**Background**

Installers fix equipment, shelves and blank panels to the rails of 19 inch racks with small machine screws. They often hold the unit with one hand and start the screw with the other. Screws then go in crooked, loose items drop into live equipment, and turning heads scratch the painted ears. We need a better rack mounting screw, sold in bags and jars.

**Goals**

- Can be started with one hand. Pushed home in the threaded hole, before turning, it leans no more than 8 degrees.
- Handled as one item, with nothing that can fall off in use.
- Leaves painted ears unmarked after tightening.
- Normal tightening is 2 N m. Nothing may break at 3 N m.
- Each tightened screw keeps its ear from slipping under 150 N along the rail.
- Stands no more than 4 mm proud of the ear.

**Constraints**

- Fits No. 10-32 UNF-2B threads, minor diameter 3.96 to 4.17 mm, in tapped rails and cage nuts.
- Ears are 1.5 to 3 mm thick. The female thread is at least 3.5 mm long, may start right behind the ear and ends no more than 8 mm behind it. It must meet full thread over its whole length.
- Free depth behind the ear is 20 mm.
- Ear slots are 7 mm wide and 10 mm long, with round ends. The closest holes are 12.7 mm apart.
- Installers carry No. 2 cross-recess drivers.
- Indoor use, 5 to 45 °C. Black, to match the racks.
- 5,000,000 a year, at a works cost of 4 cents each or less.
- The maker produces small fasteners and mouldings. Its toolroom makes only round and straight-sided tool forms; other shapes must come from a catalogue. There is no labour for fitting by hand.

## Design

**What the tightening torque does**

With the usual torque factor of 0.2, 2 N m gives 2 / (0.2 × 0.00476) = 2.1 kN of clamp, and 3 N m gives 3.15 kN. With an assumed friction of 0.15 between ear and rail, holding 150 N takes 1.0 kN. If the washer bears that, a new joint has about twice the clamp it needs, and the rest can go to settling. The nylon modelled here yields at 1.4 kN over a slot.

The harder demands are on handling: start straight, drop nothing, spare the paint. They shape the tip and the underside of the head.

**One item that mustn't scratch**

A bare steel head turns on the paint. I put a soft washer between them. It must stay on the screw, so its bore is smaller than the thread crests and it sits on a plain neck under the head.

| Choice | Options | Decision |
|---|---|---|
| Under the head | Bare head; loose washer; captive washer | Captive. A bare head rubs the paint and a loose washer can drop |
| Tip | Cone only; 1.5 mm pilot; 2.5 mm pilot | 2.5 mm. A cone alone doesn't guide, and the short pilot could lean about 9 degrees |
| Length under the head | 5/8, 3/4 or 1 in | 3/4 in, see below |
| Head | Pan, about 9.5 mm across; truss, 11.2 mm | Truss. The pan head doesn't cover the 10 mm slot |
| Making the screw | Turn from bar; head from wire | Head. An 11.2 mm bar, 21.85 mm long, weighs 16.9 g for a screw of about 3.2 g |

**Length, from the thinnest ear to the deepest nut**

The washer is 0.8 mm thick. With a 3 mm ear and a thread ending 8 mm behind it, full thread must reach 0.8 + 3 + 8 = 11.8 mm below the head. A 19.05 mm screw gives up 2.5 mm to the pilot, 0.9 mm to a cone and 1.2 mm to growing crests, so full thread ends at 14.45 mm. With the same tip, a 5/8 in screw stops at 11.3 mm and fails.

With a 1.5 mm ear, the female thread can start 2.3 mm below the head. The crests have full height from 2.0 mm, and the groove has full depth from 1.6 mm. The tip then stands 16.75 mm behind the ear. A 1 in screw would stand 23.1 mm behind it, too deep for the 20 mm allowed.

**A tip that finds the hole**

The pilot is 3.5 mm across, so it slides into the smallest bore of 3.96 mm with 0.23 mm a side. Pushed home, the cone sits in the mouth of the hole and the end of the pilot limits the lean. With the cone taken as centred, the end can move 0.335 mm sideways over 3.1 mm in the largest bore, which is 6.2 degrees; the shortest thread, 3.5 mm, still surrounds that end. In the smallest it is 4.6 degrees.

The pilot is also under the thread's 3.82 mm root, so the rolling dies don't touch it.

**A wide, low head with a deep recess in it**

The head is 11.2 mm across, which leaves 1.5 mm between heads in holes 12.7 mm apart. Its dome has a nominal height of 2.8 mm. The recess removes the crown, so the metal ends 2.7 mm above the bearing face.

The No. 2 recess spans 4.6 mm, and its point goes 0.46 mm below the bearing face, into the neck. The metal left between the recess and the fillet under the head is what limits the head's strength. The wing ends slope inward at 26.5 degrees and leave 1.0 mm there. Upright wing ends at the full span, taken to the same base, would leave 0.16 mm. Flutes tapering at 5.75 degrees wedge the bit, and a 60 degree bevel leads it in.

The smallest section round the recess, with the wings counted as a full ring, is π × 3.4 × 1.04 = 11 mm². At 3.15 kN that is about 285 MPa on average. The peak in the 0.3 mm fillet is much higher; I estimate 730 MPa at 2 kN, still to be tested.

At the thread root the area is 11.5 mm². The pull at 3 N m gives 275 MPa there, and with about half the torque as twist the combined stress is about 365 MPa. Soft wire of some 400 MPa tensile strength has too little in hand, above all at the fillet. I choose boron steel 23MnB4, quenched and tempered to about 34 HRC, with a yield of about 940 MPa.

**A washer that must go on once and stay on**

The bore is 4.45 mm: 0.2 mm free on the 4.25 mm neck and 0.31 mm under the 4.76 mm crests. It stretches 7% to pass them. Nylon, conditioned with moisture, can do that and close again.

Both edges of the bore have 0.15 mm chamfers. They let a centred washer seat over the fillet under the head, within 0.01 mm of the flat, where a sharp bore would hold it 0.08 mm off, and the washer can go on either way round. They leave a 0.5 mm lip. The gap between crests is 0.69 mm wide at the top, so the lip and its chamfers sink only about 0.1 mm into it. Chamfers of 0.25 mm would let it sink 0.2 mm, and the washer could start to wind off along the thread.

The washer is 11.0 mm across. Centred, it overlaps the slot by 2.0 mm at each side and 0.5 mm at each end.

That is too little for moist PA6, which yields at about 45 MPa: at 3 N m the washer takes 98 MPa over a slot and would be squeezed into it. A wider head alone doesn't cure this: one of 12.2 mm, which leaves 0.5 mm between heads, would press on about 50 mm² and still put 63 MPa on the washer. The plastic has to yield above that, at 45 °C too. The washer and head modelled below must not go to tooling before the washer has a stronger plastic that still stretches at least 7%, most likely with a wider head, from thicker wire but within the 12.7 mm hole spacing, and has passed a test at 3 N m.

**Making five million a year**

| Piece | Material | Process | What it asks of the shape |
|---|---|---|---|
| Screw | 23MnB4 | Headed from 4.6 mm wire in three blows; thread rolled between flat dies; quenched and tempered; tumbled; blackened | Head no more than 2.5 wire diameters (here 2.4); a cone behind the pilot; tapered recess; shank at the 4.25 mm pitch diameter; thread stopping short of the head |
| Washer | PA6, black | Injection moulded, 32 a shot; tumbled off the gates | One even wall, flat faces, a bore that stretches |

At 8 s a shot, the washers take 5,000,000 / 32 × 8 s, or about 350 hours a year. The hours for heading, rolling and assembly are still to be worked out. No finished parts are bought. The tapered recess punch comes from a catalogue, because the toolroom can't make its form.

**Order of assembly**

1. Harden and blacken the screws first; nylon would not bear the hot baths.
2. Condition the washers with moisture.
3. Feed both from bowls and hang each screw by its head, under a stop that takes the push.
4. Push the washer over the pilot, up the cone, across the crests and onto the neck. I estimate a push of 100 N.
5. Check that the washer is there, gauge the thread, count and pack.

**Check against the brief**

| Target | Verdict |
|---|---|
| Lean no more than 8 degrees | Met: 4.6 to 6.2 degrees. Starting with one hand, without crossed threads, is to be tested |
| One item, nothing falls off | To be tested. The nominal catch is 0.31 mm, but for a tilted washer with the largest bore on the smallest thread I estimate only 0.03 mm, so the new washer needs a deeper catch or a closer bore tolerance |
| Paint unmarked | Not shown, as the nylon yields at 2 N m already. To be tested with the stronger washer |
| 2 N m normal, nothing breaks at 3 N m | Washer: missed, as it takes 98 MPa over a slot, about twice its yield. Screw: to be tested. Thread and average head stresses are well under yield, but at 3 N m the estimated peak in the fillet passes yield. The strain there must be worked out first, and the fillet enlarged if the steel can't take it |
| No slip at 150 N | Expected when new: 2.1 kN × 0.15 = 315 N, or 45 MPa × 32 mm² × 0.15 = 216 N if the nylon gives way at its yield. At 45 °C and after creep, not shown: the clamp left with the new plastic must be worked out, then tested |
| No more than 4 mm proud | Met: 3.5 mm |
| Full thread for all ears and nuts | Met: 2.0 to 14.45 mm, against 2.3 to 11.8 mm needed |
| 20 mm behind the ear | Met: 16.75 mm at most |
| 10-32 fit, hole spacing | Met: 4.76 mm major and 4.25 mm pitch diameter, within class 2A; 1.5 mm between heads |
| No. 2 driver | To be tested with a gauge; estimated penetration 2.3 mm |
| Indoor use, black | Black: met by the nylon and the blackened steel. Indoor use: open, as that steel suits dry rooms only. If the buyer has damp ones too, it needs a rustproof black coating |
| 4 cents | Not costed, and a stronger washer plastic and a wider head may cost more. Heading, rolling and the 32-cavity mould serve it, but every step must be priced before release |

These weak spots stay open:

- **Creep:** over a slot, the head presses on about 32 mm² of washer. That is 65 MPa at 2 N m, already above the yield of PA6, so the nylon beds in and some clamp is lost. A stronger plastic will still creep, and must keep 1.0 kN.
- **Earthing:** the washer insulates the head from the ear. The unit needs its own earth bond; the buyer must be asked whether all units have one.
- **Starting:** the pilot guides the screw but doesn't hold it if the installer lets go before turning. Unless the buyer agrees to that, the tip needs a feature that grips the bore.
- **Recess punch:** a toolroom punch with straight wings would cut the metal under the wing ends to 0.16 mm at the same span and depth. Bit fit and head ductility need checking on the first articles.

design.py (build123d, millimetres) builds the pieces and their assembly, and ends with product, the parts list, where each made piece names the folder of its shop programs. Its other words: joins: how the copies of a body hold; order: each copy with the way it comes from, and how far; show: about six seconds of the product at work; stands: false if it is held, hung or bolted down; mounted: what a wall, door or bench holds; spins: how it spins; part_of: the larger machine; yearly: how many are made in a year; spec: the ratings, loads, sizes and flows of such a product; tools: tool points with their payload.

FILE: design.py
"""Rack mounting screw No. 10-32 x 3/4 in: truss head, cross recess, pilot point, captive nylon washer."""

from math import atan, degrees, radians, sqrt, tan

from build123d import *


# Thread: No. 10-32 UNF-2A (ASME B1.1), right hand, for a tapped EIA-310 rail or a cage nut
THREAD_D = 4.76  # class 2A: 4.651 to 4.803
PITCH_D = 4.25  # class 2A: 4.211 to 4.288
ROOT_D = 3.82
PITCH = 25.4 / 32
FLANK_ANGLE = 30
LENGTH = 19.05  # under the head, with the pilot
LEAD_L = 1.2  # over which the crests grow to full height, at either end

# Neck: what is left of the blank that the thread is rolled on
NECK_D = PITCH_D
NECK_L = PITCH
NECK_FILLET = 0.3

# Pilot point: slides into the 3.96 bore of a 10-32 UNF-2B thread
PILOT_D = 3.5
PILOT_L = 2.5
PILOT_FILLET = 0.2
CONE_L = 0.9  # from the pilot up to the blank

# Truss head No. 10: diameter and height to ASME B18.6.3
HEAD_D = 11.2
HEAD_H = 2.8
RIM_H = 0.5
RIM_FILLET = 0.2

# Cross recess No. 2: ASME B18.6.3 type I, ISO 4757 type H. Its base is the plane where the wings' ends meet the point
RECESS_SPAN = 4.6  # across the wings, on the dome
RECESS_TURN = 45
WING_ANGLE = 26.5  # slope of the wings' ends
WING_FILLET = 0.1
WING_W = 0.7  # at the base
BASE_D = 2.29  # across the wings at the base
CORE_D = 1.47  # across the flutes at the base
FLUTE_V = 140  # between the two faces of a flute
FLUTE_ANGLE = 5.75  # taper that wedges the bit
POINT_ANGLE = 28
MOUTH_D = 2.4  # bevel that leads the bit in over the flutes
MOUTH_ANGLE = 60  # included

WASHER_D = 11.0
WASHER_T = 0.8
WASHER_BORE = 4.45  # free on the neck, caught behind the crests
BORE_CHAMFER = 0.15  # seats on the neck's fillet either way round, and leaves a lip too wide to drop between the crests

THREAD_START = -LENGTH + PILOT_L + CONE_L
THREAD_END = -NECK_L - LEAD_L
GROOVE_END = -NECK_L - PITCH  # at full depth to two pitches from the head (ASME B18.6.3); it runs out over one more turn
DOME_R = ((HEAD_D / 2) ** 2 + (HEAD_H - RIM_H) ** 2) / 2 / (HEAD_H - RIM_H)


def dome_z(d):
    """Height of the dome over the bearing face, on a circle of diameter d."""
    return HEAD_H - DOME_R + sqrt(DOME_R**2 - (d / 2) ** 2)


BASE_Z = dome_z(RECESS_SPAN) - (RECESS_SPAN - BASE_D) / 2 / tan(radians(WING_ANGLE))
POINT_Z = BASE_Z - BASE_D / 2 * tan(radians(POINT_ANGLE))


def blank_section():
    """Half section of the headed blank as (radius, z): the bearing face lies on z = 0, the pilot points to -z."""
    with BuildSketch() as section:
        with BuildLine():
            Polyline((0, HEAD_H), (0, -LENGTH), (PILOT_D / 2, -LENGTH), (PILOT_D / 2, -LENGTH + PILOT_L),
                     (NECK_D / 2, THREAD_START), (NECK_D / 2, 0), (HEAD_D / 2, 0), (HEAD_D / 2, RIM_H))
            TangentArc((0, HEAD_H), (HEAD_D / 2, RIM_H), tangent=(1, 0))
        make_face()
        fillet(section.vertices().group_by(Axis.X)[-1], RIM_FILLET)
        fillet(section.vertices().sort_by_distance((NECK_D / 2, 0))[0], NECK_FILLET)
        fillet(section.vertices().sort_by_distance((PILOT_D / 2, -LENGTH))[0], PILOT_FILLET)
    return section.sketch


def wing_size(z):
    """Span and width of the recess's wings at height z."""
    rise = z - BASE_Z
    return BASE_D + 2 * rise * tan(radians(WING_ANGLE)), WING_W + sqrt(2) * rise * tan(radians(FLUTE_ANGLE))


def cross(wing):
    """The corners of one wing, repeated four times round the axis."""
    return [tuple(Vector(corner).rotate(Axis.Z, turn))[:2] for turn in range(0, 360, 90) for corner in wing]


def recess():
    """The room for the bit: a tapered cross with a flute between each two wings, bounded by two cones."""
    with BuildPart() as room:
        for z in (POINT_Z, HEAD_H):
            side = wing_size(z)[1] / 2
            core = side + CORE_D / 2 / sqrt(2) - WING_W / 2
            root = core + (core - side) / tan(radians(FLUTE_V / 2 - 45))
            with BuildSketch(Plane.XY.offset(z)):
                Polygon(*cross([(root, -side), (HEAD_D / 2, -side), (HEAD_D / 2, side), (root, side), (core, core)]), align=None)
        loft(ruled=True)
        with BuildSketch(Plane.XZ):
            Polygon((0, POINT_Z), (BASE_D / 2, BASE_Z), (wing_size(HEAD_H)[0] / 2, HEAD_H), (0, HEAD_H), align=None)
        revolve(axis=Axis.Z, mode=Mode.INTERSECT)
        wing_ends = room.faces().filter_by(GeomType.CONE).group_by(Axis.Z)[-1]
        fillet(wing_ends.edges().filter_by(GeomType.CIRCLE, reverse=True), WING_FILLET)
    return room.part


def headed_blank():
    """The screw before its thread is rolled."""
    room = recess()
    with BuildPart() as blank:
        with BuildSketch(Plane.XZ):
            add(blank_section())
        revolve(axis=Axis.Z)
        add(room, mode=Mode.SUBTRACT)
        with Locations((0, 0, dome_z(MOUTH_D))):
            CounterSinkHole(CORE_D / 2, MOUTH_D / 2, depth=MOUTH_D / 2, counter_sink_angle=MOUTH_ANGLE)
    return blank.part


def thread_groove(rise=0):
    """One turn of the groove between the crests; it gets shallower by rise on its way."""
    slope = tan(radians(FLANK_ANGLE))
    outside = THREAD_D / 2 + PITCH / 16
    floor = PITCH / 4 - (PITCH_D - ROOT_D) / 2 * slope
    mouth = floor + (outside - ROOT_D / 2) * slope
    with BuildPart() as groove:
        with BuildLine():
            Helix(PITCH, PITCH, THREAD_D / 2, cone_angle=degrees(atan(rise / PITCH)))
        with BuildSketch(Plane.XZ):
            Polygon((ROOT_D / 2, floor), (ROOT_D / 2, -floor), (outside, -mouth), (outside, mouth), align=None)
        sweep(is_frenet=True)
    return groove.part


def make_screw():
    turns = round((LENGTH - PILOT_L - NECK_L) / PITCH)
    last_turn, *full_turns = [(0, 0, GROOVE_END - turn * PITCH) for turn in range(turns)]
    blank, groove, fading_groove = headed_blank(), thread_groove(), thread_groove(rise=(THREAD_D - NECK_D) / 2)
    with BuildPart() as screw:
        add(blank)
        # The crests rise out of the blank
        with BuildSketch(Plane.XZ):
            Polygon((NECK_D / 2, THREAD_START), (THREAD_D / 2, THREAD_START + LEAD_L),
                    (THREAD_D / 2, THREAD_END), (NECK_D / 2, -NECK_L), align=None)
        revolve(axis=Axis.Z)
        # The groove that the rolling dies leave; it fades out at the neck
        with Locations(*full_turns):
            add(groove, mode=Mode.SUBTRACT)
        with Locations(last_turn):
            add(fading_groove, mode=Mode.SUBTRACT)
    return screw.part


def make_washer():
    with BuildPart() as washer:
        with BuildSketch():
            Circle(WASHER_D / 2)
            Circle(WASHER_BORE / 2, mode=Mode.SUBTRACT)
        extrude(amount=WASHER_T)
        chamfer(washer.edges().filter_by(GeomType.CIRCLE).group_by(SortBy.RADIUS)[0], BORE_CHAMFER)
    return washer.part


if __name__ == "__main__":
    seat = Location((0, 0, HEAD_D / 2), (90, 0, 0))
    assembly = Compound(children=[
        seat * Location((0, 0, 0), (0, 0, RECESS_TURN)) * make_screw(),  # Screw-1
        seat * Location((0, 0, -WASHER_T), (0, 0, 180)) * make_washer(),  # Washer-1
    ])

product = {
    "name": "Rack mounting screw 10-32 x 3/4 in with pilot point and nylon washer",
    "yearly": 5_000_000,
    "pieces": {
        "Screw": {"folder": "screw", "material": "bolt steel 23MnB4", "finish": "blackened steel"},
        "Washer": {"folder": "washer", "material": "PA6", "finish": "black plastic"},
    },
    # The washer is pushed on from the pilot's end, stretches over the crests and snaps into the neck
    "joins": [["Washer-1", "Screw-1", "snap"]],
    "order": [{"put": ["Screw-1"]}, {"put": ["Washer-1"], "from": [0, 1, 0], "travel": LENGTH + WASHER_T}],
    "spins": {"axis": [0, 1, 0], "at": [0, 0, HEAD_D / 2]},
    "show": [{"move": {"spin": -720}, "seconds": 2.5}, {"move": {"spin": 0}, "seconds": 3.5}],
    "stands": False,
    "mounted": ["Screw-1"],
    "part_of": "19 inch rack",
    "spec": {
        "size": [HEAD_D, LENGTH + HEAD_H, HEAD_D],
        "grams": 3.3,
        "mates": [["Screw-1", "10-32 UNF"]],
        "swap": {"pull": [0, -1, 0], "grip": "Screw-1", "release": "spin", "tools": True},
        "loads": [{"joint": "spin", "newton_metres": 2}, {"on": "Screw-1", "newtons": 2000, "way": [0, 1, 0]}],
    },
}
